A rehabilitation research lab wants a cable-driven exoskeleton for the right arm that powers the elbow and leaves the shoulder free. They'll fit it to their own volunteers, change settings between sessions and do their own repairs, so a technician with hand tools has to be able to swap a cable. Five a year, for supervised indoor sessions of up to an hour.

It should hold 1 kg in the hand, 300 mm from the elbow, while the wearer lifts their own forearm, or else carry a relaxed forearm (take 2.5 N m). Straightening needs at least 2 N m. I want 120 degrees of elbow travel, a full bend inside 4 s, and never more than 180 degrees a second. People will fight it, so 17 N m forced on the elbow mustn't break anything. The wearer must be able to lift the arm 60 degrees sideways, and swing it 90 degrees forward once it's clear of the body. Upper arms differ by 40 mm, and forearms measure 250 to 290 mm round below the elbow. The support along the upper arm should follow freely, or be made firm by hand mid-session: another 50 N then moves it less than 10 mm, but with some give. Keep it under 3 kg, with at most 1 kg on the arm, and within 80 mm of the back so they can sit down.

The bench gives air at 6 bar (design for 7) by a 6 mm hose into a G1/8 port, and 12 V, 6 W, on a 5.5 x 2.1 mm plug. The wearer needs a stop within reach. Half a second after it, the drive must be below 1 N m, the forearm should sink and not drop, and nothing restarts by itself. We can mill, turn, weld, cut and bend sheet, print, sew and wire in-house, and we have suppliers for castings, mouldings, extrusions, heat treatment, grinding, springs and circuit boards.

The designer's answer:

**What the elbow asks for**

1. **Torque.** 1 kg at 300 mm is 2.9 N m; bar and cuff make it 3.1. A relaxed forearm is 2.5. Both together would be 5.6, which the brief doesn't ask for. I size for 3.1 with a worn cable liner.

2. **Air moves the elbow.** A geared motor is the alternative. Lifting 3.1 N m through 135 degrees (2.36 rad) in 4 s is 1.8 W. With 0.59 left by the sheath and about half by motor and gears, it draws 6.2 W before any electronics, and it also draws current to hold still. The bench's air does the work instead, and the 12 V only feeds 1 W valves and the electronics.

3. **The drive sits on the back.** I estimate it at 1.3 kg, so on the arm it alone would break the 1 kg limit.

**From 6 bar to 3.1 N m**

4. **Cylinder and pulley.** A 32 mm bore pushes with 483 N at 6 bar. On a 16 mm pitch radius that is 7.7 N m. Seals leave 0.9; a sheath turning through 300 degrees at a friction of 0.1 leaves 0.59; the slack side takes 0.25 N m. That gives 3.8 N m to bend, or 3.5 at 5.5 bar. A 25 mm bore would give 2.3, and a 12 mm radius about 2.9; both fail.

5. **Two wires.** A return spring giving 2 N m would leave only 1.8 for bending. So a second wire straightens the arm: the rod side pulls with 415 N, which gives 3.3 N m.

6. **One crosshead pulls both wires.** It pulls the flexing wire directly and the extending wire round an idler on a 608 bearing. The wires lie 26 mm beside the rod, a moment of 12.6 N m at 483 N, so a miniature rail guides the crosshead and the rod's coupling floats in it. 135 degrees take 37.7 mm of wire; the 42 mm stroke leaves the rest for stretch. Sprung plungers with 12 mm of travel keep the slack wire taut.

7. **Speed is set by holes.** A 0.3 mm restrictor passes about 0.1 l/s of free air from 6 bar. The swept 30 cm³ holds about 0.18 l at 5 bar, so a bend takes about 2 s, and longer as the pressures even out. The return restrictor is 0.3 mm and the vent 0.5 mm, whatever the controller does.

**An elbow that people will fight**

8. **Load path at 17 N m.** At 7 bar, with friction against the wearer, the flexing wire sees 563 / 0.9 / 0.59 = 1,060 N. The 1.6 mm stainless wire breaks at 2.1 kN, and its swaged nipples hold 1.7 kN. The axle is held at one end only, to keep the elbow narrow. The wire pulls 14 mm from its cheek: 14.8 N m on a 10 mm section is 150 MPa, and the core of 16MnCr5 yields at about 600. The axle is case-hardened, because the needles run directly on it. Both wires pull within the 15 mm width of the bearing.

9. **Pulley to bar.** Two 2 mm dowels at 11.3 mm radius carry 1.5 kN together; each shears at 2.8 kN. The two M3 screws only clamp. A 6 mm pin in an arc slot ends the travel at 0 and 135 degrees.

10. **Cuff.** It is padded fabric, opens from end to end, and closes with hook and loop tape. It slides 6 mm along the bar, since a real elbow doesn't turn about one fixed axis.

**A shoulder that stays free**

11. **Upper-arm link.** A clamped telescopic tube would be firm but without give. I use a 25 x 100 mm air cylinder with a hand valve between its chambers. Open, at 4 bar, it follows the arm with a push of 31 N (0.4 N/mm² on the 78.5 mm² rod). Shut, near mid-stroke, its stiffness is 0.5 N/mm² x (491 + 412) mm² / 55 mm = 8 N/mm.

12. **Turntable, then hinge.** A rod end's ball tilts by some 15 degrees; 60 are needed. A turntable gives 30 degrees back and 120 forward, and a hinge gives 68 degrees of raise. A link force of 31 + 50 = 81 N at 43 mm puts 3.5 N m into the post. The elbow drive's reaction can add 3.8 N m at right angles, which makes 5.2 N m, or 105 MPa at 7.96 mm diameter. A 3 mm plate under the shoulder cap spreads it; cloth alone would let the turntable tip.

13. **Length.** Slotted side plates slide 47 mm in grooves of the yoke and are clamped by four M3 screws.

**Stopping without a drop**

14. **What happens at rest.** The main valve shuts off and exhausts the supply. The bleed valve opens the bending side to a dump valve set at 1 bar and, beside it, to a 0.3 mm hole. A check valve empties the rod side, so it can't throw the arm straight. At 1 bar, 80 N x 16 mm x 0.9 x 0.59 leaves 0.7 N m with a worn liner, and about 0.9 with a new one.

15. **Controls.** Stop, start and a sprung toggle sit on the belt's left, for the free hand. A relay latches only when start is pressed. Two ribs stand 3 mm over the toggle's tip.

**Making five a year**

- Structural pieces: 6061, milled or turned, because no tool would pay back. Inside corners are open to a cutter.
- Pivot post, cap, coupling, sleeves and plungers: stainless, turned; the post of 17-4 PH, the rest of 303.
- Drive plate, strut, load plate and cuff stay: laser-cut sheet; only the load plate is rolled.
- Saddle, drive cover and control box: printed PA12.
- Harness, cuff and pads: cut flat by laser, then sewn or glued.
- Bought: cylinders, damper, valves, sensors, rail, bearings, buckles, fittings, switches, cable ends.

**Cables and hoses**

- PTFE-lined sheaths of 5 mm run over the shoulder in open loops. Slits in elbow block and bracket let a made-up cable out sideways.
- The 6 mm supply hose and the control lead are clipped to the drive plate, so a tug doesn't reach fitting or socket.
- Five sockets with different pin counts prevent swapped plugs.

**Assembly and service**

1. Press nuts into the load plate; sew the saddle to the cap, then build both and the turntable on it.
2. Fit check valve and restrictors to the manifold before sensors and valves cover them. Build the drive on its plate, hook the made-up cables into the crosshead, then fit the cover.
3. Sew the harness together with its back panel, screw the drive to that, fit knuckle and yoke, and hang the cylinder in its frame.
4. Press axle and stop pin into the cheek. Put both wire nipples into the pulley, then close them in with the bar. Slide the forearm on and fit the circlip.
5. Attach the cuff, lay the sheaths and set the adjusters until both plungers just seat.
6. Set relief valves and pressure limit to the wearer. Test the stop in both directions on a dummy first.

To change a cable, take off the drive cover, the washer over the crosshead's nipples, the circlip, the forearm and its bar. The new cable comes made up, with its adjuster, spring barrel and plunger on it.

**Check against the brief**

- 1 kg at 300 mm, or a relaxed forearm: met, 3.5 N m at 5.5 bar. Not both at once.
- Straightening 2 N m: met, 3.3 at 6 bar.
- Travel 120 degrees: met, 135. The adjusters can end the powered straightening up to 18 degrees early; at that extreme 117 are left, which misses the target. The technician must turn them no more than three turns from the straight setting: 3 mm, or 11 degrees, which leaves 124.
- Bend inside 4 s: to be tested; estimate 2.2 to 3.3 s with 1 kg, without the damper, which makes it longer.
- 180 degrees a second: missed in short bursts, when the air's spring meets no load. A hydraulic damper must hold the crosshead to 40 mm/s both ways, which is 143 degrees a second and leaves the rest for the spring of the stretched wires. Its force has to be worked out against the 4 s bend and, when people fight it, the nipples' 1.7 kN; it adds weight under the cover, where its room is still to be checked.
- 17 N m: to be tested. Wire, axle and dowels hold by calculation. But the bar's ring is only 4.3 mm wide beside the stop slot, with a dowel's seat in it: its stress has to be worked out before release, and the ring widened if it yields. And the reaction, if the harness doesn't give, bends the link's M10 rod thread to about 280 MPa and the shoulder post to about 340, where 303 and 304 may take a set. So post and rod are of 17-4 PH stainless, aged to yield at about 1,000 MPa; the rod is a special order.
- Shoulder: met, 68 degrees sideways and 120 forward.
- Upper arm 40 mm: met, 47. Forearm girth: to be tried on; the cuff should set from 240 to 300 mm.
- Firm link: about 6 mm for 50 N in the cylinder, by calculation; what the padded shoulder adds is to be tested.
- Following freely: not shown. The open link pushes with 31 N, and its seals' friction has to be measured. If that hinders the arm, a lower charge pushes less but softens the shut link.
- Mass: estimated at 2.2 to 2.5 kg without the damper, with 0.8 kg on the arm; to be weighed.
- Depth 80 mm: met, 71 from pad to the lamp's light pipe; the sheath loops behind the shoulder stand about as far out.
- 6 W: at most four valves work together, so about 5 W with electronics; to be measured. The jack fits the 5.5 x 2.1 mm plug.
- Air: met; 7 bar valves, 6 mm hose, G1/8.
- Below 1 N m in 0.5 s: to be tested; estimate 0.25 s.
- Sinking: expected when stopped while bending. Missed when stopped while straightening: the forearm may swing down at about 185 degrees a second. Under the forearm's weight the crosshead's damper must hold 17 mm/s, or 60 degrees a second, as the 0.3 mm hole does at 1 bar; how fast the forearm then sinks is to be tested on a dummy.
- No restart by itself: met by a self-holding relay, which drops out with the stop or the supply.
- Cable change: met with hand tools and circlip pliers, though the forearm has to come off.

One more weak spot: trapped air is a spring, not a lock. If a load slips from a limp hand, the forearm springs up. The damper has to slow this as well.

**Still to be drawn**

The model that follows doesn't have this yet:

- Damper on the crosshead: holds up the release, and nobody wears the drive before it is fitted and tested.

design.py (build123d, millimetres) builds the pieces and their assembly, and ends with product, the parts list, where each made piece names the folder of its shop programs. Its other words: bodies: what moves as one, the first standing still; joins: how the copies of a body hold; joints: a tree, each at 0 in the pose drawn; stops: copies that meet at the end of a range; couples: gears, screws, belts and cables; springs: their two ends; cables: drawn only; order: each copy with the way it comes from, and how far; show: about six seconds of the product at work; stands: false if it is held, hung or bolted down; mounted: what a wall, door or bench holds; yearly: how many are made in a year; spec: the ratings, loads, sizes and flows of such a product; turn: leaves its place by turning; aside: pushed off its place meanwhile; drives: what moves each axis; tools: tool points with their payload. Part 1 of 4:

FILE: design.py
"""Cable-driven elbow exoskeleton for the right arm, with a pneumatic upper-arm link and an air drive on the back."""
import functools
import math
from bisect import bisect
from collections import namedtuple
from itertools import accumulate

from build123d import *


SWING, SWING_RANGE = 14, (-30, 120)  # forward from the shoulder's ridge line
RAISE, RAISE_RANGE = 39, (23, 91)  # between the knuckle's arm and the yoke's lugs; the arm hangs plumb at 23
TWIST, TWIST_RANGE = 4, 45
ELBOW, ELBOW_RANGE = 65, (0, 135)
ARM_OUT = 51.5  # how far the upper arm's rod stands out of its stroke

# ---------------------------------------------------------------- threads and holes
PITCH = {2: 0.4, 2.5: 0.45, 3: 0.5, 4: 0.7, 5: 0.8, 6: 1, 8: 1.25}
TAP_DRILL = {2: 1.6, 2.5: 2.05, 3: 2.5, 4: 3.3, 5: 4.2, 6: 5, 8: 6.8}
CLEAR = {2: 2.4, 2.5: 2.9, 3: 3.4, 4: 4.5}
LEAD, GRIP = 0.3, 0.02  # lead-in at seats and bores; interference of what is pressed in
SINK = {3: 6.9, 4: 9.2}  # countersinks for ISO 10642
G18, G18_PITCH, G18_DRILL, G18_DEEP = 9.73, 0.907, 8.8, 7  # port G1/8
CLINCH_HOLE = {3: 4.2, 4: 5.4}
CLOTH_SPACER, CLOTH_HOLE = (6, 3.2, 3), 6.2  # screws that pass through cloth tighten on these

# ---------------------------------------------------------------- shoulder turntable; z = 0 is the top of its base
SHOULDER_AT, SLOPE, LEAN = (-181, 1, 778), 22, 16  # the shoulder falls outward and leans forward
BASE_T, BASE_W, BASE_RUN = 7, 28, 16
BASE_SCREWS, BASE_BORE, BASE_BORE_DEEP = [(21, -6), (21, 6)], 7.5, 4
FOOT_W, FOOT_T = 24, 6  # the foot stands on the load plate, through saddle and cap
STOP_LUG_R, STOP_LUG_W, STOP_LUG_H, STOP_LUG_ARC, SWING_SLOT, SWING_SLOT_DEEP = 9.5, 3.6, 6, (218, 278), 4, 5.5  # the swing's stop
SWING_BUSH = (8, 10, 5.5, 15)  # bore, outside, length, flange
HINGE_BUSH = (6, 8, 6, 12)
FLANGE_T = 1
KNUCKLE_T, KNUCKLE_D, KNUCKLE_ARM, KNUCKLE_NECK, EYE_W = 12, 27, 43, 32, 12
BEAK_DROP, BEAK_TO = 6, 2  # under the eye
POST_HEAD, POST_HEAD_T, POST_HOLE, POST_HOLE_R, POST_HOLE_ANGLE = 24, 3, 2, 9.4, 248  # the post's cap
POST_D, POST_PRESS, POST_FLANGE, POST_FLANGE_T, POST_PILOT, POST_DEEP = 7.96, 8.03, 12, 2, 1, 8  # pressed into the base from below
SWING_PLAY = 0.3  # end play of the bushed knuckle between base and cap
POST_SEAT = KNUCKLE_T + 2 * FLANGE_T + SWING_PLAY
SADDLE_T, SADDLE_FROM, SADDLE_TO, SADDLE_HALF, SADDLE_LIP = 3, -9, 32, 28, 1.4
STITCHES, STITCH_FROM, STITCH_STEP, STITCH_HALF, STITCH_D = 7, -4, 5, 25, 1.6
ANCHOR_AT = (88, 5)  # the middle of the anchor's cross bar
ANCHOR_BAR, ANCHOR_T, ANCHOR_H, ANCHOR_FOOT, ANCHOR_FOOT_W, ANCHOR_FOOT_T = 46, 4, 9, 26, 15, 2.5
ANCHOR_SCREWS, ANCHOR_STUDS, ANCHOR_STUD_Z = [(-17, 0), (-8, 0)], (-16, 0, 16), 5.5
STAY_END = (98, -38)  # where the stay wire is sewn to the gusset

# ---------------------------------------------------------------- yoke and frame; z runs up the arm, -x outward
OFFSET = 30  # hinge to the cylinder's axis
YOKE_H, YOKE_TIP, YOKE_BORE, YOKE_WAIST = 12, -45, 30.6, -19.5
HEEL_REACH, HEEL_FROM = 16, -14  # two heels meet the knuckle at the ends of the raise
YOKE_BACK = -(KNUCKLE_T / 2 - HEEL_REACH * math.cos(math.radians(RAISE_RANGE[1]))) / math.sin(math.radians(RAISE_RANGE[1]))
GUIDE_H, GUIDE_PLAY = 1.5, 0.1  # grooves in the yoke keep the side plates square
HINGE_D, HINGE_L = 6, 25  # shoulder screw ISO 7379, M5, through both lugs; its nut can't pinch them
LUG_GAP, LUG_HALF = EYE_W + 2 * FLANGE_T + 0.2, HINGE_L / 2
FRAME_IN, TOP_T, TOP_BULGE, NOSE_HOLE = 40, 8, 29, 22.2
SIDE_W, SIDE_L, SIDE_T, SIDE_MID = 18, 76, 5, -2
SLOT_ROW, SLOT_FROM, SLOT_TO = (-4, 4), 24, 71
FRAME_SET = (SLOT_FROM + SLOT_TO) / 2  # the frame's top over the hinge

# ---------------------------------------------------------------- round air cylinders; z = 0 is the shoulder behind the nose
# dead: shoulder to shoulder less the stroke; port: from each shoulder; nut: across its flats
Air = namedtuple("Air", "bore barrel cap_d cap_l rod stroke dead nose_d nose_pitch nose port nut")
ARM = Air(25, 27, 30, 26, 10, 100, 85, 22, 1.5, 10, 16, 30)
DRIVER = Air(32, 33.6, 36, 20, 12, 42, 70, 24, 2, 16, 10, 32)  # its stroke is ordered to suit the elbow's range and the loaded cable's stretch
STUD_L, NOSE_NUT_H, THIN_NUT_H, PORT_SINK, FILL_PORT = 17, 9, 6, 1.5, 5
ROD_D, ROD_SHOULDER, ROD_TIP, ROD_PITCH, ROD_DRILL = 10, 24, 40, 1.25, 8.8  # drawn in; rod end M10 x 1.25, as ISO 6432
BUMPER_T, SPIGOT, SEAL_DEEP, SEAL_W, SEAL_LAND, ROD_SEAL_DEEP, ROD_BUSH_T, ROD_BUSH_L = 2, 2, 3, 4.2, 3.5, 2.5, 1, 14
PISTON_CORD, ROD_CORD = 3.5, 3  # squeezed by 0.5
PORT_TURN, NUT_TURN = -9, 10
TUBE_D, TUBE_BORE, TUBE_GRIP = 6, 4, 11
SMALL_TUBE = (4, 2.5)  # of the drive
FITTING_HEX_H, FITTING_D, FITTING_AXIS, FITTING_REACH = 4, 9.5, 14.5, 15
STUD_R18, STUD_M5 = (G18, 5.5, 11, TUBE_BORE), (5, 4, 8, SMALL_TUBE[1])  # thread, its length, across flats, bore
VALVE_L, VALVE_D, VALVE_PLUG = 50, 17, 10

# ---------------------------------------------------------------- elbow; x runs along its axis toward the wearer, z up the rod
PULLEY_X, PULLEY_W, PULLEY_D, PITCH_R, WIRE_D = 5, 12, 36, 16, 1.6  # the wire is 1/16 inch 7 x 19 stainless aircraft cable, 2.1 kN
GROOVES, GROOVE_W = (9, 4), 1.8  # from the outer face: extending wire, flexing wire
TAB_R, TAB_W, TAB_PIN_R, TAB_LAG, TAB_HOLE = 23, 11, 18.4, 52, 4
NIPPLE_D, NIPPLE_L, NIPPLE_HOLE, NIPPLE_SLIT = 5, 5, 5.1, 2  # a barrel nipple is swaged on each end of a wire
BEARING, BEARING_SEAT = (10, 14, 15), 13.97  # drawn cup needle bearing HK1015, in a seat R6; both wires pull within its width
NEEDLE_D, NEEDLES, CUP_T = 1.5, 18, 0.5
LIP_D, LIP_T, HUB_D = 11, 1, 18.5  # the hub centres the bar, and ends flush with its back
THRUST_WASHER, END_PLAY = (17, 10.2, 1), 0.1
CIRCLIP_T, CIRCLIP_GROOVE, CIRCLIP_SLOT, CIRCLIP_LAND = 1, 9.6, 1.1, 0.9  # DIN 471, 10 x 1
CIRCLIP_BACK, CIRCLIP_LUG, CIRCLIP_LUG_W, CIRCLIP_GAP, CIRCLIP_HOLE = 1.8, 3.3, 3, 2.4, 1.5
BAR_SCREW_R, BAR_SCREW_ANGLE, BAR_BORE, BAR_BORE_DEEP = 11.8, 17, 6, 2.4
DOWEL_D, DOWEL_L, DOWEL_R, DOWEL_ANGLE = 2, 10, 11.3, 168  # they carry the torque from pulley to bar, 1.5 kN in all at most, and each shears at 2.8 kN
DOWEL_IN_PULLEY, DOWEL_IN_BAR, DOWEL_DRILL, DOWEL_ROOM, DOWEL_VENT = 7, 3.2, 1.9, 0.6, 1.5  # each is shut in between the floors of its two seats
DOWEL_SLIP = 2.05  # they are pressed into the pulley, and slip into the bar
BAR_L, BAR_W, BAR_T, BAR_SEAT = 184, 16, 5, HUB_D + 0.03
BAR_SLOT, CUFF_SCREWS, CUFF_TRAVEL = 6.2, (99, 169), 6
BAR_MARKS, BAR_MARK_D = (40, 76, 83), 1.5
STOP_D, STOP_L, STOP_R, STOP_SLOT = 6, 12, 16.8, 6.4
STOP_SEAT, STOP_REAMED, STOP_DRILL, STOP_VENT = 6.5, 6, 5.8, 2.5  # the pin is shut in between the floor of its blind seat and the pulley
BLOCK_Z, BLOCK_H, BLOCK_HALF, BLOCK_FROM, BLOCK_TO, BLOCK_REAR, BLOCK_BULGE, BRIDGE_HALF = 21.5, 10, 20.5, 4.5, 16.5, 18.5, 16, 8.5
FERRULE_D, FERRULE_L, FERRULE_THREAD, SHEATH_D, WIRE_HOLE = 6.5, 9, 6, 5, 2  # crimped on the sheath, and screwed in by M5
CHEEK_T, CHEEK_W, CHEEK_TOP, CHEEK_GROOVE, CHEEK_SCREWS, CHEEK_DEEP = 9, 22, 34, 2, (-4.8, 4.8), 10.5
AXLE_D, AXLE_NOSE, AXLE_TIP, CENTRE_HOLE = 9.995, 7, -3, (2, 3, 0.5)  # the journal is case-hardened, and ground to h6
AXLE_PRESS, AXLE_HEAD, AXLE_HEAD_T, AXLE_SINK = 10.03, 13, 1.4, 1.5  # it is solid, and pressed through the cheek from the wearer's side
SLIT = 2.5  # a made-up cable leaves block and bracket sideways
BAR_X = PULLEY_X + PULLEY_W
HUB_TOP = PULLEY_W + BAR_T
CHEEK_X = PULLEY_X + HUB_TOP + THRUST_WASHER[2]
THRUST_X = (PULLEY_X - THRUST_WASHER[2], PULLEY_X + HUB_TOP)
CIRCLIP_X = THRUST_X[0] - END_PLAY - CIRCLIP_T

# ---------------------------------------------------------------- cuff; distances from the elbow, angles from the bar over the top
# Its cone is rolled as eight flats and bends
CUFF_T, CUFF_FROM, CUFF_TO, CUFF_R, CUFF_WRIST_R, SLIP_T = 3, 32, 233, 42, 34, 1.6
CUFF_FLATS = (-180, -135, -90, -48, 0, 48, 90, 135, 180)
CUFF_BENDS = (26, 26, 26, 17, 17, 26, 26, 26)
CUFF_EDGE = [(42, -178, 4), (42, -116, 8), (82, -100, 14), (80, -55, 40), (60, -16, 30), (32, 4, 6), (32, 178, 4), (86, 178, 4),
             (86, 62, 8), (182, 66, 10), (182, 178, 4), (231, 178, 4), (234, 0, 99), (231, -178, 4)]
# It opens along its inner side. Each tab is sewn to the lower half only, and closes on the upper half by hook and loop
TAB_ROOT, TAB_T, TAPE_T, TAPE_W = 225, 2, 1, 25
UPPER_TAB_EDGE = [(46, 240, 4), (44, 122, 30), (21, 74, 7), (27, 54, 9), (60, 40, 14), (90, 66, 14), (94, 100, 20), (80, 186, 30), (80, 240, 4)]
LOWER_TAB_ROOT = [(226, 246, 4), (186, 246, 4)]
# The end of the wrist's tab is peeled up: distance, height over its fold
LOWER_TAB_TAIL, TAIL_FOLD, TAIL_BEND = [(185, -12, 20), (168, 3, 7), (173, 13, 7), (199, 20, 14), (225, 1, 14)], 45, 3
WRIST_HOOK_END = [(-TAPE_W / 2, 15), (-4, 15), (TAPE_W / 2, 4)]  # cut to the tab's end
UPPER_TAPE, LOWER_TAPE, TAPE_FROM = (64, 58), (204, 72), 176  # distance of its middle, angle of its end; where both begin
GRIP_AT = 300  # where the hand holds its load
STAY_T, STAY_W, STAY_FROM, STAY_TO, LINER_T = 2, 12, 50, 200, 5
SLEEVE_D, SLEEVE_FOOT, SLEEVE_FOOT_T = 6, 12, 0.8  # its foot stands on the stay, and sinks into the padding
CUFF_SQUEEZE = 0.5  # the padding presses the slip washers on the bar
CUFF_X = BAR_X + BAR_T + SLIP_T - CUFF_SQUEEZE
SLEEVE_L = CUFF_X + CUFF_T - BAR_X

# ---------------------------------------------------------------- harness
# Cloth and webbing lie in flats and rolled bends, without creases or stretch
BACK = 100  # the wearer's side of the back panel
CAP_T, BINDING_T, BINDING_W, LOAD_T, PAD_T, BACK_PAD_T = 3, 1, 7, 3, 5, 8
BINDING_ENDS = (60, -114)  # where its two ends meet
CAP_FRONT, CAP_REAR = (48, 52, 38), (44, 68, 30)  # from the ridge, angle, radius
CAP_EDGE = [(-21, -2, 40), (-16, -38, 99), (-2, -64, 60), (14, -98, 16), (3, -130, 8), (30, -128, 30), (88, -103, 99), (128, -96, 22), (150, -120, 8),
            (172, -102, 8), (138, -60, 70), (119, -10, 99), (114, 42, 99), (134, 100, 60), (144, 150, 14), (84, 144, 30), (40, 94, 70), (22, 50, 40),
            (-19, 36, 20)]
GUSSET_EDGE = [(97, -30, 2), (70, -58, 60), (48, -88, 60), (42, -125, 2), (128, -100, 2), (116, -64, 99)]
LOAD_EDGE = [(-14, -28, 8), (14, -62, 14), (84, -62, 10), (94, -26, 20), (94, 26, 20), (88, 62, 10), (38, 62, 10), (24, 44, 14), (-14, 24, 8)]
NUT_ROOM = 10
SIDE_EDGE = [(-96, -62, 728, 4), (-122, -66, 696, 99), (-146, -44, 648, 99), (-142, -4, 585, 99), (-130, 12, 500, 4), (-127, 36, 500, 4), (-138, 36, 570, 60),
             (-152, 4, 650, 99), (-152, -42, 700, 40), (-140, -50, 735, 4)]
SIDE_BEND = 52
BELT_AT, BELT_TILT, BELT_W, BELT_T, BELT_BEND = (8, -4, 550), -14.5, 50, 1.5, 45
# bearing from the front, distance
BELT_FLATS = [(-12, 101), (38, 122), (88, 152), (135, 134), (180, BACK - BELT_AT[1] - BELT_T), (-135, 122), (-100, 138), (-58, 128)]
BELT_BUCKLE_AT, BELT_TAIL, BELT_TAIL_FOLD, BELT_TIP = -12, 233, 48, 18
STRAP_W, STRAP_T, STRAP_BEND = 25, 1, 45
STRAP_BUCKLE_AT, STRAP_BUCKLE_FACE, STRAP_FALL = (48, -72, 735), (0.1, -0.9, 0.42), 25
STRAP_FLATS = [((143, -67, 660), (0.6, -0.8, -0.025)), ((174, 0, 630), (1, 0, -0.1)), ((140, 72, 630), (0.62, 0.78, 0))]
STRAP_PATH = [(158, -56, 646), (174, 5, 634), (120, 88, 640), (50, BACK, 640)]
STRAP_RUN, STRAP_TAIL, STRAP_TAIL_BEND, STRAP_TAIL_FOLD = 42, 124, 36, 22
# strap, width, thickness, length, socket, slot, bar, wall, mouth
BUCKLE_50, BUCKLE_25 = (50, 57, 10, 78, 51, 4.6, 5, 1.8, 9), (25, 31, 8, 49, 31, 3.5, 3.2, 1.4, 6)

# ---------------------------------------------------------------- drive on the back; x to the wearer's left, y down, z outward
PANEL_T, PLATE_T, DRIVE_AT = 3, 4, (30, 610)
AXIS_Z, WIRE_X = 27, 26
BOSS_X = -WIRE_X  # the flexing wire's side, nearest the right shoulder
PLATE_EDGE = [(-30, -85, 7), (50, -85, 7), (50, -2, 6), (105, -2, 5), (105, 14, 5), (79, 14, 6), (79, 96, 6), (105, 96, 5), (105, 108, 5), (92, 108, 5),
              (92, 156, 5), (105, 156, 5), (105, 174, 5), (-47, 174, 5), (-47, 156, 5), (-11, 156, 8), (-11, 14, 8), (-47, 14, 5), (-47, -2, 5), (-30, -2, 6)]
PLATE_WINDOWS = [(-21, -70, 41, -4), (11, 14, 65, 96), (11, 108, 82, 156)]
PANEL_EDGE = [(-75, -140, 20), (50, -140, 20), (108, -10, 40), (108, 181, 14), (-50, 181, 14), (-50, -40, 90), (-75, -96, 30)]
PAD_AT, PAD_SIZE, PAD_SCREWS = [(10, -77), (10, 162)], (100, 36), (-32, 32)
BRACKET_W, BRACKET_H, BRACKET_T, BRACKET_BORE, BRACKET_SCREWS, BRACKET_DEEP = 64, 46, 10, 24.2, (-22, 22), 9.5
STRUT_W, STRUT_T, STRUT_END, STRUT_SCREWS = 14, 4, 7, (-14, 14)  # from the bracket's top to the idler's post, which both runs of the wire pull
RAIL_FROM, RAIL_L, RAIL_PITCH, RAIL_H, CAR_L, CAR_W, CAR_HOLES = 30, 90, 25, 13, 45.4, 27, (20, 20)  # miniature rail, size 12, long carriage
HEAD_WALL, HEAD_FOOT, HEAD_FOOT_T, HEAD_TOP, HEAD_TOWER, HEAD_SLOT, CAR_Y = 6.8, 40, 4.5, 36, 24, 13.5, 24
HEAD_BOSS, HEAD_NIPPLES, KEEPER_DEEP = (10, 30), {"flexing": 8.5, "extending": 21.5}, 8
# The rod's coupling floats 0.5 each way in the crosshead's slot, and 0.2 along the rod: only the rail guides the crosshead
COUPLING_D, COUPLING_NECK, COUPLING_HEAD, COUPLING_GAP, COUPLING_HOLE = 18, 12.5, 6.5, 7, (3, 2.5)
ADJUSTER_OUT, ADJUSTER_L, ADJUSTER_HEAD, ADJUSTER_BORE, ADJUSTER_SEAT = 8, 20, 11, 6, 3
# The adjusters are set until both plungers just seat. As one wire stretches under load, the other's plunger comes out and keeps it taut
BARREL_D, BARREL_BORE, BARREL_FLOOR, BARREL_SPIGOT, WIRE_WAY = 10.5, 8, 3, 7.5, 2.5
PLUNGER_D, PLUNGER_L, PLUNGER_HEAD, PLUNGER_DEEP, TAKE_UP = 7.9, 18, 3, 7, 12
SPRING_WIRE, SPRING_D, SPRING_COILS, SPRING_FREE, SPRING_L = 0.8, 7.5, 12, 31, 14  # about 18 N seated, 5 N at the end of the take-up
BARREL_L, BARREL_SPIGOT_D = BARREL_FLOOR + SPRING_L + PLUNGER_L, ADJUSTER_BORE - 0.05
# The piston's rear bumper ends the powered straightening before the bar meets the stop pin: with the arm straight, it is squeezed by BUFFER.
# Screwing the flexing wire's adjuster out, and the other in, moves that end by 3.6 degrees a millimetre, up to 18, to suit the wearer.
PORT_TILT, BUFFER = 45, 0.5
DRIVE_OUT = math.radians(ELBOW) * PITCH_R - BUFFER
IDLER_BEARING, IDLER_SEAT, IDLER_RING, IDLER_LIP, IDLER_JOURNAL = (8, 22, 7), 21.99, 12.5, 19, 7.99  # 608, in a seat N7
IDLER_SPACER, SPACER_BORE = 12, 8.1
IDLER_Y, IDLER_D, IDLER_W, IDLER_FOOT, IDLER_FOOT_T, IDLER_DEEP, GUARD_GAP = 141, 56, 8, 16, 3, 9, 0.8
MANIFOLD_AT, MANIFOLD, MANIFOLD_SCREWS, M5_DEEP = (72, 43), (28, 66, 20), (-18, 18), 5
GALLERY, GALLERY_Z, EXHAUST_Z = 6.5, 6.5, 15.5  # two lanes of galleries lie low, and the exhausts' lane high between them
WING, WING_PORT = (16, 16, 14), 8.5  # it carries the ports of the cylinder's rod side
CHECK_D, CHECK_L, CHECK_ORIFICE = 4, 6, 1.5  # a check valve lets the rod side out to the plugged gallery
CHECK_DRILL, CHECK_ROOM, CHECK_WAY = 3.8, 0.5, 3.2  # its reamed seat lies at the end of the rod sensor's gallery
# Each valve's ways, and how it is turned so that its inlet lies on the gallery that feeds it; a peg in its sole lets it sit no other way
VALVE_ROW = {"bleed": (3, 180), "vent": (2, 0), "fill": (2, 180), "return": (3, 180), "main": (3, 0)}
SOLE_PORTS = {"inlet": -GALLERY, "outlet": GALLERY, "exhaust": 0}
VALVE_PITCH, VALVE_DEEP, PEG_AT, PEG, PEG_HOLE = 11, 4.5, (-9.5, -3), (1.5, 1.5), (1.6, 2)
SOLENOID, COIL, SOLENOID_SCREWS, SOLENOID_PORT = (28, 10, 10), (16, 32), (-11, 11), 2.5
ORIFICES = {"fill": 0.3, "return": 0.3, "vent": 0.5, "bleed": 0.3}  # fixed restrictors M3, which set the speeds whatever the controller does
RESTRICTOR_L, RESTRICTOR_SINK, RESTRICTOR_DEEP, BLEED_Y = 3, 0.2, 4.5, -25.5
PORT_RING, PORT_RING_SEAT = (3, 1), 0.8  # O-rings under the valves, squeezed by 20%
SENSOR_L, TRANSMITTER, BAND_W, BAND_T, WORM_D, WORM_L = 20, (8.5, 12, 64), 8, 0.5, 7, 14
BOARD_AT, BOARD, BOARD_Z = (63, 135), (56, 74, 1.6), 5
BOARD_HOLES = [(x, y) for x in (-24, 24) for y in (-33, 33)]
SOCKETS = {"pressure": (-14.7, -33), "valve": (6, -33), "position": (-19, -24), "rod": (-17.5, -16.5), "control": (17, 3)}
JACK_AT, JACK, JACK_AXIS, JACK_FRONT, JACK_DEEP = (-10, 25.3), (9, 14.5, 11), 6.5, 13.7, 9.5  # DC socket 5.5 x 2.1, from its rear pin
JACK_PINS = [(0, 0, 0), (0, 6, 0), (-4.7, 3, 90)]  # x, y, turn
TRIMMER_AT, TRIMMER_HOLE, LAMP_AT, PIPE_D, PIPE_L = (-22, -8), 6, (24, -22), 5, 46
COVER_X, COVER_L, COVER_H, COVER_T, EAR, EAR_T = (-36, 94), 174, 55, 1.5, 10, 2.5
EARS = [(COVER_X[0] - EAR / 2, 8), (COVER_X[0] - EAR / 2, 165), (COVER_X[1] + EAR / 2, 8), (COVER_X[1] + EAR / 2, 102)]
TUBE_NOTCH, LEAD_NOTCH = (36, 85, 36), (134, 150, 24)  # from, to, height; they are open below, so that the cover lifts off alone
HOSE_CLIP_AT, LEAD_CLIP_AT, CLIP_W, CLIP_T, CLIP_REACH, LEAD_D = (13, 165), (99, 165), 10, 1.5, 11, 5

# ---------------------------------------------------------------- control box on the belt's left side; y up from the belt's lower edge, z outward
CONTROL_X, CONTROL, CONTROL_T, CONTROL_BASE_T, CONTROL_TAB = 16, (38, 88, 34), 2, 3, 42
CONTROL_SCREWS, CONTROL_BOSS, CONTROL_PILOT = [(x, y) for x in (-15, 15) for y in (-4.5, -83.5)], 5.5, (1.7, 8)
STOP_Z, STOP_WALL, STOP_NUT_AT = 21, 3, 2  # the stop button takes panels of 1 to 3.5
TOGGLE_Y, START_Y, GLAND_Z = -48, -68, 15.5
TOGGLE_BUSH, TOGGLE_PIVOT, TOGGLE_L, TOGGLE_THROW, START_TRAVEL, STOP_TRAVEL = 7, 5, 12.5, 12, 1.5, 4
RIB_GAP, RIB_T, RIB_OVER, RIB_CROWN, RIB_FOOT = 22, 3, 3, 28, (-24, -84)  # two ribs stand over the toggle's tip and beside the start button

# ---------------------------------------------------------------- the sheaths' loops
SHEATH_WAYS = {"extending": [("elbow", -300, 11, 625), ("frame", -312, 22, 740), ("frame", -302, 39, 835), ("knuckle", -250, 79, 920),
                             ("harness", -181, 119, 944), ("harness", -100, 145, 912), ("harness", -18, 160, 824), ("harness", 9, 160, 787),
                             ("harness", 55, 139, 726)],
               "flexing": [("elbow", -299, -41, 642), ("frame", -316, -43, 740), ("frame", -316, -12, 832), ("knuckle", -274, 44, 905),
                           ("harness", -186, 103, 931), ("harness", -97, 131, 887), ("harness", -28, 146, 778)]}
CONTROL_WAY = [(210, 20, 420), (184, 68, 390), (150, 104, 402)]  # the control box's lead
SUPPLY_WAY = [(52, 122, 330), (10, 112, 170), (-73, 88, 75), (-165, 84, 12), (-230, 80, 4)]

# ---------------------------------------------------------------- the mannequin's torso: height, right, left, front, back, fullness
TORSO = [(255, -70, 100, -55, 55, 2.2), (300, -128, 171, -88, 88, 2.3), (360, -130, 177, -97, 93, 2.3), (430, -117, 161, -99, 84, 2.3),
         (490, -114, 146, -97, 88, 2.3), (545, -127, 153, -100, 93, 2.3), (590, -143, 139, -95, 97, 2.4), (635, -156, 161, -102, 98, 2.5),
         (685, -173, 178, -88, 91, 2.4), (725, -185, 206, -71, 95, 2.1), (752, -174, 202, -60, 95, 2), (775, -135, 161, -50, 85, 2),
         (797, -81, 99, -44, 77, 2), (820, -59, 59, -47, 67, 2), (890, -49, 51, -66, 36, 2)]
THIGHS = [[(0, -98, 14, -56, 52, 2), (14, -110, 26, -68, 64, 2), (150, -126, 22, -88, 70, 2), (270, -128, 20, -86, 84, 2), (340, -112, 10, -74, 76, 2)],
          [(0, 58, 166, -56, 50, 2), (14, 46, 178, -68, 62, 2), (150, 30, 184, -80, 74, 2), (270, 16, 178, -86, 84, 2), (340, 28, 158, -74, 76, 2)]]
NECK_CAP, NECK_CAP_H = 104, 22
NECK_AT, NECK_LEAN, ARM_SEAT = (1, -6, 863), 18, 178

UP, DOWN_FROM, UP_FROM = Vector(0, 0, 1), (Align.CENTER, Align.CENTER, Align.MAX), (Align.CENTER, Align.CENTER, Align.MIN)
CUT = Mode.SUBTRACT

# ---------------------------------------------------------------- where the links stand
SHOULDER = Pos(SHOULDER_AT) * Rot(Y=-SLOPE) * Rot(X=LEAN)
KNUCKLE = SHOULDER * Rot(Z=SWING)
HINGE_Z = FLANGE_T + KNUCKLE_T / 2
YOKE = KNUCKLE * Pos(-KNUCKLE_ARM, 0, HINGE_Z) * Rot(Y=RAISE)
FRAME = YOKE * Pos(-OFFSET, 0, FRAME_SET)
ARM_L, DRIVE_L = ARM.stroke + ARM.dead, DRIVER.stroke + DRIVER.dead
ARM_CYLINDER = FRAME * Pos(0, 0, -TOP_T - ARM_L) * Rot(Z=PORT_TURN - 90) * Rot(X=180)  # ports outward, rod down
UPPER_ARM = TOP_T + ARM_L + ROD_TIP + ARM_OUT + BLOCK_Z
JOINT = FRAME * Pos(0, 0, -UPPER_ARM) * Rot(Z=TWIST)
FOREARM = JOINT * Rot(X=-ELBOW)
ACROSS = Plane(origin=(0, 0, 0), x_dir=(0, 0, -1), z_dir=(1, 0, 0)).location  # x down the link, z toward the wearer
DRIVE = Plane((DRIVE_AT[0], BACK + PANEL_T + PLATE_T, DRIVE_AT[1]), x_dir=(1, 0, 0), z_dir=(0, 1, 0)).location
DRIVE_CYLINDER = DRIVE * Plane((0, 0, AXIS_Z), x_dir=(0, 0, 1), z_dir=(0, 1, 0)).location * Rot(Z=-PORT_TILT)  # ports toward the manifold
CROSSHEAD = DRIVE * Pos(0, ROD_SHOULDER + DRIVE_OUT + COUPLING_HEAD + (COUPLING_GAP - HEAD_WALL) / 2, 0)
RIDGE = SHOULDER * Pos(0, 0, -BASE_T - SADDLE_T - CAP_T)  # the cap's inner face on top of the shoulder


# ================================================================ modelling helpers
def polar(radius, angle):
    return radius * math.cos(math.radians(angle)), radius * math.sin(math.radians(angle))


def rounded(corners):
    """A face through corners (x, y, radius); a radius shrinks to what its two sides leave."""
    points, arcs = [Vector(c[0], c[1]) for c in corners], []
    for k, p in enumerate(points):
        a, b = points[k - 1] - p, points[(k + 1) % len(points)] - p
        half = math.radians(a.get_angle(b)) / 2
        if not corners[k][2] or half > 1.565:
            arcs.append([p])
            continue
        run = min(corners[k][2] / math.tan(half), 0.49 * min(a.length, b.length))
        crown = (a.normalized() + b.normalized()).normalized() * run * (1 - math.sin(half)) / math.cos(half)
        arcs.append([p + a.normalized() * run, p + crown, p + b.normalized() * run])
    with BuildSketch() as sketch:
        with BuildLine():
            for before, arc in zip([arcs[-1], *arcs], arcs):
                Line(before[-1], arc[0])
                if len(arc) == 3:
                    ThreePointArc(*arc)
        make_face()
    face = sketch.face()
    return face if face.normal_at().Z > 0 else -face


def turned(profile):
    """A solid of revolution about Z from (radius, z) corners."""
    with BuildPart() as part:
        with BuildSketch(Plane.XZ):
            Polygon(*profile, align=None)
        revolve(axis=Axis.Z)
    return part.part


def hole(d, depth, lead=0.0):
    """A hole down from each location, with a lead-in at its mouth."""
    Cylinder(d / 2, depth, align=DOWN_FROM, mode=CUT)
    if lead:
        Cone(d / 2, d / 2 + lead, lead, align=DOWN_FROM, mode=CUT)


def drilled_depth(m, depth):
    return depth + 2 * PITCH[m]


def tapped(m, depth):
    """A blind thread with its tapping hole."""
    hole(m, depth)
    hole(TAP_DRILL[m], drilled_depth(m, depth))


def sunk(m, depth):
    """A clearance hole with its countersink."""
    hole(CLEAR[m], depth, (SINK[m] - CLEAR[m]) / 2)


def tangent(point, radius, side):
    """Where a line from the point touches a circle about the origin."""
    return polar(radius, math.degrees(math.atan2(point[1], point[0]) + side * math.acos(radius / math.hypot(*point))))


def arc_slot(radius, first, last, width, pin):
    """The slot in which a pin runs from one angle to the other, and no further."""
    play = math.degrees((width - pin) / 2 / radius)
    with BuildSketch() as slot:
        with BuildLine() as line:
            CenterArc((0, 0), radius, first + play, last - first - 2 * play)
        SlotArc(line.line.edge(), width)
    return slot.sketch


def slits(runs, width=SLIT):
    """Each leads from a wire's place out past the piece's edge."""
    with BuildSketch() as sketch:
        for inner, outer in runs:
            SlotCenterPoint((Vector(inner) + Vector(outer)) / 2, inner, width)
    return sketch.sketch


def hollow_corners(plan):
    """The corners of an outline that a cutter can't reach."""
    face = plan.face()
    return [v for v in face.outer_wire().vertices() if sum(face.is_inside(Vector(v) + Vector(polar(0.2, 15 * k + 7))) for k in range(24)) > 13]


def facing(at, normal):
    return Plane(at, z_dir=normal).location


def spot(place, x=0.0, y=0.0, z=0.0):
    return (place * Pos(x, y, z)).position


def heading(place, x, y, z):
    return spot(place, x, y, z) - spot(place)


class Drape:
    """The way a flat blank lies when it is worn: a chain of flats with a rolled bend between each two."""

    def __init__(self, first, thickness):
        self.t, self.home, self.places, self.bends = thickness, first.location, [Location()], []

    def centre(self, bend):
        start, way, angle, radius, length = bend
        return start + UP * (self.t + radius if angle > 0 else -radius)

    def turn(self, bend, share=1.0):
        """Carries the blank round that share of a bend."""
        start, way, angle, radius, length = bend
        return Pos(self.centre(bend)) * Location((0, 0, 0), way.cross(UP), angle * share) * Pos(-self.centre(bend) - way * length * share)

    def fold(self, start, way, angle, radius):
        """A bend that begins at start in the blank and runs along way; a positive angle folds outward."""
        self.bends.append((Vector(start), Vector(way).normalized(), angle, radius, math.radians(abs(angle)) * (radius + self.t / 2)))
        self.places.append(self.places[-1] * self.turn(self.bends[-1]))
        return self

    def onto(self, plane, radius):
        """An inward bend that lays the blank's inner face on the plane."""
        local = Plane((self.home * self.places[-1]).inverse() * plane.location)
        n = local.z_dir
        way, angle = Vector(n.X, n.Y).normalized(), math.acos(n.Z)
        return self.fold(way * (local.origin.dot(n) / way.dot(n) - radius * math.tan(angle / 2)), way, -math.degrees(angle), radius)

    def from_far_end(self):
        """The same chain, to be carried on at its other end."""
        self.places.reverse()
        self.bends = [(start + way * length, -way, angle, radius, length) for start, way, angle, radius, length in reversed(self.bends)]
        return self

    def beyond(self, gap):
        """The point on the strap's middle line that lies so far past the last bend."""
        start, way, angle, radius, length = self.bends[-1]
        return start + way * (length + gap)

    def flat(self, point, among=slice(None)):
        """Where a point of the worn piece lies in the blank."""
        found = []
        for k, place in list(enumerate(self.places))[among]:
            p = ((self.home * place).inverse() * Pos(point)).position
            if k and (p - self.bends[k - 1][0]).dot(self.bends[k - 1][1]) < self.bends[k - 1][4]:
                continue
            if k == len(self.bends) or (p - self.bends[k][0]).dot(self.bends[k][1]) <= 0:
                found.append((abs(p.Z), p))
                continue
            start, way, angle, radius, length = bend = self.bends[k]
            arm = p - self.centre(bend)
            share = math.degrees(math.atan2(arm.dot(way), arm.Z * -math.copysign(1, angle))) / abs(angle)
            if share <= 1:
                q = (self.turn(bend, share).inverse() * Pos(p)).position
                found.append((abs(q.Z), q))
        p = min(found, key=lambda f: f[0])[1]
        return Vector(p.X, p.Y)

    def worn(self, point):
        """Where a point of the blank lies when the piece is worn."""
        for place, bend in zip(self.places, self.bends):
            share = (Vector(point) - bend[0]).dot(bend[1]) / bend[4]
            if share < 1:
                return (self.home * place * self.turn(bend, max(share, 0)) * Pos(point)).position
        return (self.home * self.places[-1] * Pos(point)).position

    def rolled(self, face, bend, first, last):
        """The part of the blank that lies between two shares of a bend, on its cylinder."""
        start, way, angle, radius, length = bend
        along, middle, deep = way.cross(UP) * math.copysign(1, angle), self.turn(bend, (first + last) / 2), radius + self.t

        def seen(p):
            q = (middle.inverse() * self.turn(bend, (p - start).dot(way) / length) * Pos(p)).position
            return Vector(q.X, q.Y)

        def shadow(edge):
            if edge.geom_type == GeomType.LINE and min(abs((edge % 0).dot(way)), abs((edge % 0).dot(along))) < 1e-7:
                return Edge.make_line(seen(edge @ 0), seen(edge @ 1))
            return Edge.make_spline([seen(edge @ (k / 8)) for k in range(9)], parameters=list(range(9)))

        rim, *holes = [Wire([shadow(e) for e in wire.edges()]) for wire in (face.outer_wire(), *face.inner_wires())]
        axis = Axis(self.centre(bend), along)
        drum = Face.revolve(Edge.make_line(start - along * 2000, start + along * 2000), abs(angle) * (last - first) + 10, axis).rotate(axis,
                abs(angle) * first - 5)
        return (drum & middle * Pos(0, 0, -deep) * Solid.extrude(Face(rim, holes), UP * 2 * deep)).faces()

    def solid(self, blank):
        def parted(faces, at, way):
            parts = [part for face in faces for side in face.split(Plane(at, z_dir=way),
                                                                   Keep.BOTH) if side for part in ShapeList(side if isinstance(side, list) else [side]).faces()]
            return [f for f in parts if (f.center() - at).dot(way) < 0], [f for f in parts if (f.center() - at).dot(way) > 0]

        skin, rest = [], blank.faces()
        for place, bend in zip(self.places, self.bends):
            start, way, angle, radius, length = bend
            flats, rest = parted(rest, start, way)
            skin += [place * f for f in flats]
            steps = math.ceil(abs(angle) / 100)
            for k in range(steps):
                zone, rest = parted(rest, start + way * length * (k + 1) / steps, way)
                skin += [place * f for face in zone for f in self.rolled(face, bend, k / steps, (k + 1) / steps)]
        shell = Shell(skin + [self.places[-1] * f for f in rest])
        first = min(shell.faces(), key=lambda f: (f.center() - skin[0].center()).length)
        return Solid.thicken(shell, math.copysign(self.t, first.normal_at().dot(Plane(self.places[0]).z_dir)))


def draped(lie, blank):
    with BuildPart() as part:
        add(lie.solid(blank))
    return part.part


# ================================================================ harness
CHEST = Plane(RIDGE * Pos(0, -CAP_FRONT[0], 0) * Rot(X=CAP_FRONT[1]))
BLADE = Plane(RIDGE * Pos(0, CAP_REAR[0], 0) * Rot(X=-CAP_REAR[1]))
BACK_PLANE = Plane((0, BACK, 0), z_dir=(0, 1, 0))
ANCHOR = RIDGE * Pos(*ANCHOR_AT, CAP_T)
ANCHOR_HOLES = [(ANCHOR_AT[0] + x, ANCHOR_AT[1] + y) for x, y in ANCHOR_SCREWS]


def over_shoulder(lift, thickness, to_back=False):
    """A layer of the shoulder cap, so far outside the cap's inner face."""
    lie = Drape(Plane(RIDGE).offset(lift), thickness).onto(BLADE.offset(lift), CAP_REAR[2] + lift)
    if to_back:
        lie.onto(BACK_PLANE.offset(lift - CAP_T - BINDING_T), 50 + lift)
    return lie.from_far_end().onto(CHEST.offset(lift), CAP_FRONT[2] + lift)


def layer_edge(corners, lift, thickness):
    """The cap's pattern for a layer that lies on a larger radius."""
    cap, layer = over_shoulder(0, CAP_T, True), over_shoulder(lift, thickness, True)
    return [(*tuple(layer.flat(cap.worn((x, y, lift))))[:2], r) for x, y, r in corners]


def pierced(face, *patterns):
    with BuildSketch() as sketch:
        add(face)
        for d, places in patterns:
            with Locations(*places):
                Circle(d / 2, mode=CUT)
    return sketch.sketch


@functools.cache
def cap_blank():
    return over_shoulder(0, CAP_T, True), pierced(rounded(CAP_EDGE) - base_plan(FOOT_W + 0.4), (CLOTH_HOLE, ANCHOR_HOLES))


def inside_binding(gap=0.0):
    return Face(rounded(layer_edge(CAP_EDGE, CAP_T, BINDING_T)).outer_wire().offset_2d(-BINDING_W - gap))


@functools.cache
def binding_blank():
    with BuildSketch() as blank:
        add(rounded(layer_edge(CAP_EDGE, CAP_T, BINDING_T)))
        add(inside_binding(), mode=CUT)
        with Locations(BINDING_ENDS):
            Rectangle(1, 4 * BINDING_W, mode=CUT)
    return over_shoulder(CAP_T, BINDING_T, True), blank.sketch


@functools.cache
def gusset_blank():
    return Drape(Plane(RIDGE).offset(CAP_T), BINDING_T).onto(CHEST.offset(CAP_T),
                                                             CAP_FRONT[2] + CAP_T), rounded([(x, y + 3, r) for x, y, r in GUSSET_EDGE]) & inside_binding(1)


@functools.cache
def load_plate_blank():
    return over_shoulder(-LOAD_T, LOAD_T), pierced(rounded(LOAD_EDGE), (CLEAR[4], [(0, 0)]), (CLINCH_HOLE[4], BASE_SCREWS), (CLINCH_HOLE[3], ANCHOR_HOLES))


@functools.cache
def shoulder_pad_blank():
    with BuildSketch() as blank:
        add(rounded(LOAD_EDGE))
        Circle(NUT_ROOM / 2, mode=CUT)
        SlotCenterPoint((BASE_SCREWS[0][0], 0), BASE_SCREWS[0], NUT_ROOM, mode=CUT)
        SlotCenterPoint((Vector(ANCHOR_HOLES[0]) + Vector(ANCHOR_HOLES[1])) / 2, ANCHOR_HOLES[0], NUT_ROOM, mode=CUT)
    return over_shoulder(-LOAD_T - PAD_T, PAD_T), blank.sketch


def belt_flat(bearing, distance):
    return Plane(Pos(BELT_AT) * Rot(Y=BELT_TILT) * Rot(Z=bearing) * Plane.XZ.offset(distance).location)


@functools.cache
def side_panel_blank():
    lie = Drape(CHEST.offset(-CAP_T), CAP_T).onto(belt_flat(*BELT_FLATS[6]).offset(BELT_T), SIDE_BEND)
    return lie, rounded([(*tuple(lie.flat(c[:3]))[:2], c[3]) for c in SIDE_EDGE])


def sewn_loop(lie, buckle, way):
    """A strap's end goes round the socket's bar and is sewn down on itself; the buckle's joint is at the blank's origin."""
    strap, wide, high, long, socket, slot, bar, wall, mouth = buckle
    radius, close = 0.3 * high + 0.3, 25
    lie.fold((-way * (socket - 0.62 * bar), 0), (way, 0), 180 + close, radius)
    drop = radius * (1 + math.cos(math.radians(close))) - 0.1 - (2 + lie.t) * (1 - math.cos(math.radians(close)))
    lie.fold(lie.beyond(drop / math.sin(math.radians(close))), (way, 0), -close, 2)
    return lie.beyond(0.4 * strap)


def ladder_lock(lie, buckle, at, way):
    """A strap goes up through the plug's inner slot, over the bar and out under the plug's end."""
    strap, wide, high, long, socket, slot, bar, wall, mouth = buckle
    lie.fold(Vector(at) - Vector(way) * (long - socket - 1.5 * bar - slot), way, 270, 3.2 * lie.t)
    lie.fold(lie.beyond(1.1 * lie.t), way, -90, lie.t)


BELT_BUCKLE = belt_flat(*BELT_FLATS[0]).location * Pos(BELT_BUCKLE_AT, 0, 0)


@functools.cache
def belt_blank():
    lie = Drape(Plane(BELT_BUCKLE), BELT_T)
    first = sewn_loop(lie, BUCKLE_50, -1).X
    lie.from_far_end()
    for flat in (*BELT_FLATS[1:], BELT_FLATS[0]):
        lie.onto(belt_flat(*flat), BELT_BEND)
    ladder_lock(lie, BUCKLE_50, lie.flat(spot(BELT_BUCKLE), slice(-1, None)), (1, 0))
    fold = lie.beyond(5 + BELT_W / 2 / math.tan(math.radians(BELT_TAIL_FOLD)))
    lie.fold(fold, (*polar(1, 90 - BELT_TAIL_FOLD),), -180, BELT_T)
    tip, half = fold.X + BELT_TAIL, BELT_W / 2
    return lie, rounded([(first, -half, 2), (tip - BELT_TIP, -half, 6), (tip, -half / 4, 6), (tip - BELT_TIP / 2, half, 6), (first, half, 2)])


STRAP_BUCKLE = Plane(STRAP_BUCKLE_AT, x_dir=UP.cross(Vector(STRAP_BUCKLE_FACE)), z_dir=STRAP_BUCKLE_FACE).location * Rot(Z=-STRAP_FALL)


@functools.cache
def short_strap_blank():
    lie = Drape(Plane(STRAP_BUCKLE), STRAP_T)
    last = sewn_loop(lie, BUCKLE_25, 1).X
    lie.from_far_end().onto(CHEST.offset(-STRAP_T), 20)
    first = lie.flat(over_shoulder(0, CAP_T, True).worn((CAP_EDGE[7][0] + 6, CAP_EDGE[7][1] + 12)), slice(-1, None)).X
    return lie, rounded([(x, y * STRAP_W / 2, 2) for x, y in ((first, -1), (last, -1), (last, 1), (first, 1))])


@functools.cache
def chest_strap_blank():
    """From the back panel under the left arm to the buckle; its tail runs back and hangs at the side."""
    flats = [Plane(at, z_dir=normal) for at, normal in STRAP_FLATS]
    lie = Drape(Plane(STRAP_BUCKLE), STRAP_T)
    for flat in (*flats, BACK_PLANE.offset(-STRAP_T)):
        lie.onto(flat, STRAP_BEND)
    middle = [Vector(STRAP_RUN, 0), *(lie.flat(p) for p in STRAP_PATH)][::-1]
    ladder_lock(lie.from_far_end(), BUCKLE_25, (0, 0), (-1, 0))
    middle.append(Vector(lie.flat(spot(STRAP_BUCKLE, STRAP_RUN), slice(-1, None)).X, 0))
    side = Plane((lie.home * lie.places[-1]).inverse() * flats[0].offset(2 * STRAP_T + 0.6).location)
    way, angle = -Vector(side.z_dir.X, side.z_dir.Y).normalized(), math.acos(-side.z_dir.Z)
    way = way if way.X < 0 else -way
    lie.fold(way * (side.origin.dot(side.z_dir) / way.dot(side.z_dir) - (STRAP_TAIL_BEND + STRAP_T) * math.tan(angle / 2)), way, math.degrees(angle),
             STRAP_TAIL_BEND)
    fold = lie.flat(STRAP_PATH[0], slice(-1, None))
    run = (fold - middle[-1]).normalized()
    lie.fold(fold, run.rotate(Axis.Z, STRAP_TAIL_FOLD - 90), -180, STRAP_T)
    middle.append(fold + run * STRAP_TAIL)
    with BuildSketch() as blank:
        with BuildLine() as line:
            FilletPolyline(*middle, radius=60)
        trace(line.line, STRAP_W)
    return lie, blank.sketch.clean()


def make_shoulder_cap():
    return draped(*cap_blank())


def make_cap_binding():
    return draped(*binding_blank())


def make_chest_gusset():
    return draped(*gusset_blank())


def make_load_plate():
    return draped(*load_plate_blank())


def make_shoulder_pad():
    return draped(*shoulder_pad_blank())


def make_side_panel():
    return draped(*side_panel_blank())


def make_belt():
    return draped(*belt_blank())


def make_short_strap():
    return draped(*short_strap_blank())


def make_chest_strap():
    return draped(*chest_strap_blank())


PANEL_SCREWS = [(x + dx, y) for x, y in PAD_AT for dx in PAD_SCREWS]


def back_panel_blank():
    return pierced(rounded(PANEL_EDGE), (CLOTH_HOLE, PANEL_SCREWS + RAIL_SCREWS))


def make_back_panel():
    with BuildPart() as panel:
        extrude(back_panel_blank(), PANEL_T, dir=UP)
    return panel.part


def back_pad_blank():
    return pierced(RectangleRounded(*PAD_SIZE, 12).face(), (NUT_ROOM + 4, [(x, 0) for x in PAD_SCREWS]))


def make_back_pad():
    blank = back_pad_blank()
    with BuildPart() as pad:
        extrude(blank, BACK_PAD_T, dir=UP)
    return pad.part

def make_buckle_socket(strap, wide, high, long, socket, slot, bar, wall, mouth):
    deep = socket - 1.6 * bar - slot
    with BuildPart() as part:
        with BuildSketch():
            with Locations((-socket / 2, 0)):
                RectangleRounded(socket, wide, 0.1 * wide)
            with Locations(*[(-mouth - 0.45 * (deep - mouth), side * wide * 0.62) for side in (-1, 1)]):  # bays where fingers reach the prongs
                Ellipse(0.42 * (deep - mouth), 0.27 * wide, mode=CUT)
        extrude(amount=high)
        with BuildSketch(Plane.XZ):  # thinner toward the strap
            Polygon((0, 0), (0, high), (-deep * 0.7, high), (-socket, 0.72 * high), (-socket, 0.28 * high), (-deep * 0.7, 0), align=None)
        extrude(amount=wide, both=True, mode=Mode.INTERSECT)
        with Locations((-deep / 2, 0, high / 2)):
            Box(deep, 0.84 * wide, high - 2 * wall, mode=CUT)
        with Locations((-mouth - 0.43 * (deep - mouth), 0, high / 2)):
            Box(0.86 * (deep - mouth), wide + 1, high - 2 * wall, mode=CUT)
        with Locations((-socket + bar + slot / 2, 0)):
            Box(slot, strap + 1, 3 * high, mode=CUT)
    return part.part


def make_buckle_plug(strap, wide, high, long, socket, slot, bar, wall, mouth):
    tip, base, arm, thick = socket - 1.6 * bar - slot - 1, long - socket, 0.42 * wide - 0.2, 0.09 * wide
    with BuildPart() as part:
        with BuildSketch(Plane.XY.offset(wall + 0.2)):
            for side in (-1, 1):  # prongs, each with a shoulder behind the socket's mouth
                with BuildLine():
                    Polyline((1, side * (arm - thick)), (1, side * arm), (-mouth - 0.2, side * arm), (-mouth - 0.2, side * wide / 2))
                    Spline((-mouth - 0.2, side * wide / 2), (-0.5 * (mouth + tip), side * 0.47 * wide), (-tip, side * 0.24 * wide))
                    Polyline((-tip, side * 0.24 * wide), (-tip, side * 0.17 * wide), (-0.5 * (mouth + tip), side * (arm - thick)), (1, side * (arm - thick)))
                make_face()
            with Locations((1 - tip * 0.42, 0)):
                Rectangle(tip * 0.84, 0.12 * wide)
        extrude(amount=high - 2 * wall - 0.4)
        with BuildSketch(Plane.XZ):
            Polygon((0.1, 0), (0.1, high), (0.2 * base, high), (base, 0.7 * high), (base, 0.36 * high), (0.2 * base, 0), align=None)
        extrude(amount=wide / 2, both=True)
        fillet(part.edges().group_by(Axis.X)[-1].filter_by(Axis.Z), 0.1 * wide)
        with Locations(*[(base - bar - slot / 2 - k * (bar + slot), 0) for k in (0, 1)]):
            Box(slot, strap + 1, 3 * high, mode=CUT)
    return part.part


# ================================================================ cuff
CUFF_TAPER = (CUFF_R - CUFF_WRIST_R) / (CUFF_TO - CUFF_FROM)


def on_cuff(distance, angle, lift=0.0):
    """A point of the cuff's inner cone, in the forearm's coordinates."""
    radius = CUFF_R - CUFF_TAPER * (distance - CUFF_FROM)
    across, up = polar(radius - CUFF_T + lift, angle)
    return Vector(CUFF_X + radius - across, -up, -distance)


def cuff_flat(angle, lift=0.0):
    across, up = polar(1, angle)
    return Plane(on_cuff(0, angle, lift), x_dir=on_cuff(1, angle) - on_cuff(0, angle), z_dir=(-across, -up, CUFF_TAPER * (across - 1)))


@functools.cache
def cuff_blank():
    lie = Drape(cuff_flat(0), CUFF_T)
    for angle, radius in zip(CUFF_FLATS[3::-1], CUFF_BENDS[3::-1]):
        lie.onto(cuff_flat(angle), radius)
    lie.from_far_end()
    for angle, radius in zip(CUFF_FLATS[5:], CUFF_BENDS[4:]):
        lie.onto(cuff_flat(angle), radius)
    edge = [(*tuple(lie.flat(on_cuff(s, angle), slice(4, None) if angle > 0 else slice(5)))[:2], r) for s, angle, r in CUFF_EDGE]
    return lie, pierced(rounded(edge), (SLEEVE_D + 0.2, [(s, 0) for s in CUFF_SCREWS]))


def round_cuff(lift, thickness, last, root=False):
    """A layer that runs from the opening over the cuff's upper half; a tab's root lies on the lower half, beyond the opening."""
    lie = Drape(cuff_flat(180, lift), thickness)
    if root:
        lie.onto(cuff_flat(TAB_ROOT, CUFF_T), CUFF_BENDS[0] + CUFF_T).from_far_end()
    for angle, radius in zip(CUFF_FLATS[7:4:-1], CUFF_BENDS[7:4:-1]):
        if angle >= last:
            lie.onto(cuff_flat(angle, lift), radius + lift)
    return lie


def laid(lie, lift, corners):
    return [(*tuple(lie.flat(on_cuff(s, angle, lift)))[:2], r) for s, angle, r in corners]


def peeled(lie, radius):
    """Folds the layer's end up from the wrist; gives where a distance and a height over that fold lie in the blank."""
    start, way = lie.beyond(1), lie.bends[-1][1]
    lie.fold(start, way, TAIL_FOLD, radius)
    end, along = lie.beyond(0), way.cross(UP) * math.copysign(1, way.cross(UP).X)
    return lambda distance, height: tuple(end + along * (distance - end.X) / along.X + way * height)[:2]


LOOP_LIFT, HOOK_LIFT, TAB_LIFT = (CUFF_T + k * TAPE_T for k in range(3))


@functools.cache
def upper_tab_blank():
    lie = round_cuff(TAB_LIFT, TAB_T, CUFF_FLATS[5], root=True)
    return lie, rounded(laid(lie, TAB_LIFT, UPPER_TAB_EDGE))


@functools.cache
def lower_tab_blank():
    lie = round_cuff(TAB_LIFT, TAB_T, CUFF_FLATS[7], root=True)
    root, tail = laid(lie, TAB_LIFT, LOWER_TAB_ROOT), peeled(lie, TAIL_BEND)
    return lie, rounded([*root, *[(*tail(s, height), r) for s, height, r in LOWER_TAB_TAIL]])


def tape_edge(middle, end):
    near, far = middle - TAPE_W / 2, middle + TAPE_W / 2
    return [(far, TAPE_FROM, 2), (near, TAPE_FROM, 2), (near, end, 2), (far, end, 2)]


@functools.cache
def tape_blank(tape, lift):
    lie = round_cuff(lift, TAPE_T, CUFF_FLATS[5])
    return lie, rounded(laid(lie, lift, tape_edge(*tape)))


@functools.cache
def wrist_hook_blank():
    lie = round_cuff(HOOK_LIFT, TAPE_T, CUFF_FLATS[7])
    root, tail = laid(lie, HOOK_LIFT, tape_edge(*LOWER_TAPE)[:2]), peeled(lie, TAIL_BEND + TAB_T)
    return lie, rounded([*root, *[(*tail(LOWER_TAPE[0] + ds, height), 2) for ds, height in WRIST_HOOK_END]])


def make_cuff():
    return draped(*cuff_blank())


def make_upper_tab():
    return draped(*upper_tab_blank())


def make_lower_tab():
    return draped(*lower_tab_blank())


def stay_blank(holes=CLINCH_HOLE[4]):
    return pierced(rounded([(s, y * STAY_W / 2, 5) for s, y in ((STAY_FROM, -1), (STAY_TO, -1), (STAY_TO, 1), (STAY_FROM, 1))]),
                   (holes, [(s, 0) for s in CUFF_SCREWS]))


def make_cuff_stay():
    with BuildPart() as stay:
        extrude(stay_blank(), STAY_T, dir=UP)
    return stay.part


def liner_blank():
    edge = [(s, y * (STAY_W / 2 + 3), 6) for s, y in ((STAY_FROM - 4, -1), (STAY_TO + 4, -1), (STAY_TO + 4, 1), (STAY_FROM - 4, 1))]
    return pierced(rounded(edge), (NUT_ROOM - 1, [(s, 0) for s in CUFF_SCREWS]))


def make_cuff_liner():
    with BuildPart() as liner:
        extrude(liner_blank(), LINER_T, dir=UP)
    return liner.part


# ================================================================ the mannequin
def section(z, x0, x1, y0, y1, n):
    """A level outline between x0, x1, y0 and y1; n = 2 is an ellipse, more is fuller."""
    power = lambda v: math.copysign(abs(v) ** (2 / n), v)
    points = [((x0 + x1) / 2 + (x1 - x0) / 2 * power(c), (y0 + y1) / 2 + (y1 - y0) / 2 * power(s), z) for c, s in (polar(1, 97.5 + 15 * k) for k in range(24))]
    return Wire([Edge.make_spline(points, periodic=True, parameters=list(range(25)))])


def even(rows, count):
    """Rows at even steps, on curves that pass through the given ones and never overshoot them."""
    steps = [math.hypot(b[0] - a[0], max(abs(v - u) for u, v in zip(a[1:5], b[1:5]))) for a, b in zip(rows, rows[1:])]
    rates = [[(v - u) / h for u, v in zip(a, b)] for a, b, h in zip(rows, rows[1:], steps)]
    slopes = [rates[0], *([2 * p * q / (p + q) if p * q > 0 else 0 for p, q in zip(a, b)] for a, b in zip(rates, rates[1:])), rates[-1]]
    run = [0, *accumulate(steps)]
    for i in range(count):
        s = run[-1] * i / (count - 1)
        k = min(bisect(run, s), len(steps)) - 1
        t, h = (s - run[k]) / steps[k], steps[k]
        yield [(1 + 2 * t) * (1 - t) ** 2 * a + t * (1 - t) ** 2 * h * p + t * t * (3 - 2 * t) * b + t * t * (t - 1) * h * q for a, b, p,
               q in zip(rows[k], rows[k + 1], slopes[k], slopes[k + 1])]


NECK = Pos(NECK_AT) * Rot(X=NECK_LEAN)


def make_mannequin():
    with BuildPart() as body:
        for rows, count in ((TORSO, 44), (THIGHS[0], 20), (THIGHS[1], 20)):
            add(Solid.make_loft([section(*row) for row in even(rows, count)]))
        with Locations(NECK):
            Box(200, 200, 60, align=UP_FROM, mode=CUT)
        with Locations((-ARM_SEAT - 50, 0, 740), (ARM_SEAT + 50, 0, 740)):
            Box(100, 200, 200, mode=CUT)
    return body.part


def make_neck_cap():
    with BuildPart() as cap:
        Cylinder(NECK_CAP / 2, NECK_CAP_H, align=UP_FROM)
        fillet(cap.edges().group_by(Axis.Z)[-1], 2)
    return cap.part


# ================================================================ shoulder
def make_saddle():
    with BuildPart() as saddle:
        with BuildSketch(Plane.YZ.offset(SADDLE_FROM)):
            Polygon((-SADDLE_HALF, 0), (SADDLE_HALF, 0), (SADDLE_HALF, SADDLE_LIP), (BASE_W / 2, SADDLE_T), (-BASE_W / 2, SADDLE_T), (-SADDLE_HALF, SADDLE_LIP),
                    align=None)
        extrude(amount=SADDLE_TO - SADDLE_FROM)
        fillet(saddle.edges().filter_by(Axis.Z), 3)
        extrude(base_plan(FOOT_W + 0.4), SADDLE_T, mode=CUT)
        with Locations((0, 0, SADDLE_T)):
            with Locations(*[(STITCH_FROM + k * STITCH_STEP, side * STITCH_HALF) for k in range(STITCHES) for side in (-1, 1)]):
                hole(STITCH_D, SADDLE_T)
    return saddle.part


def base_plan(width=BASE_W):
    with BuildSketch() as plan:
        with Locations((BASE_RUN / 2, 0)):
            SlotCenterToCenter(BASE_RUN, width)
    return plan.sketch


def stop_lug():
    return arc_slot(STOP_LUG_R, *STOP_LUG_ARC, STOP_LUG_W, STOP_LUG_W)


SOLE, POST_FLANGE_ROOM = -BASE_T - FOOT_T, POST_FLANGE + 0.5


def make_turntable_base():
    with BuildPart() as base:
        extrude(base_plan(), -BASE_T)
        extrude(base_plan(FOOT_W), SOLE)
        extrude(stop_lug(), STOP_LUG_H, dir=UP)
        with Locations(*BASE_SCREWS):
            hole(CLEAR[4], BASE_T + FOOT_T)
            hole(BASE_BORE, BASE_BORE_DEEP)
        with Locations(facing((0, 0, SOLE), -UP)):
            hole(POST_FLANGE_ROOM, POST_FLANGE_T)
        with Locations(facing((0, 0, SOLE + POST_FLANGE_T), -UP)):
            hole(SWING_BUSH[0], BASE_T + FOOT_T, LEAD)
    return base.part


def post_profile():
    top, collar = POST_SEAT + POST_PILOT, SOLE + POST_FLANGE_T
    return [(0, top), (POST_D / 2 - LEAD, top), (POST_D / 2, top - LEAD), (POST_D / 2, 0), (POST_PRESS / 2, -0.5), (POST_PRESS / 2, collar),
            (POST_FLANGE / 2, collar), (POST_FLANGE / 2, SOLE), (0, SOLE)]
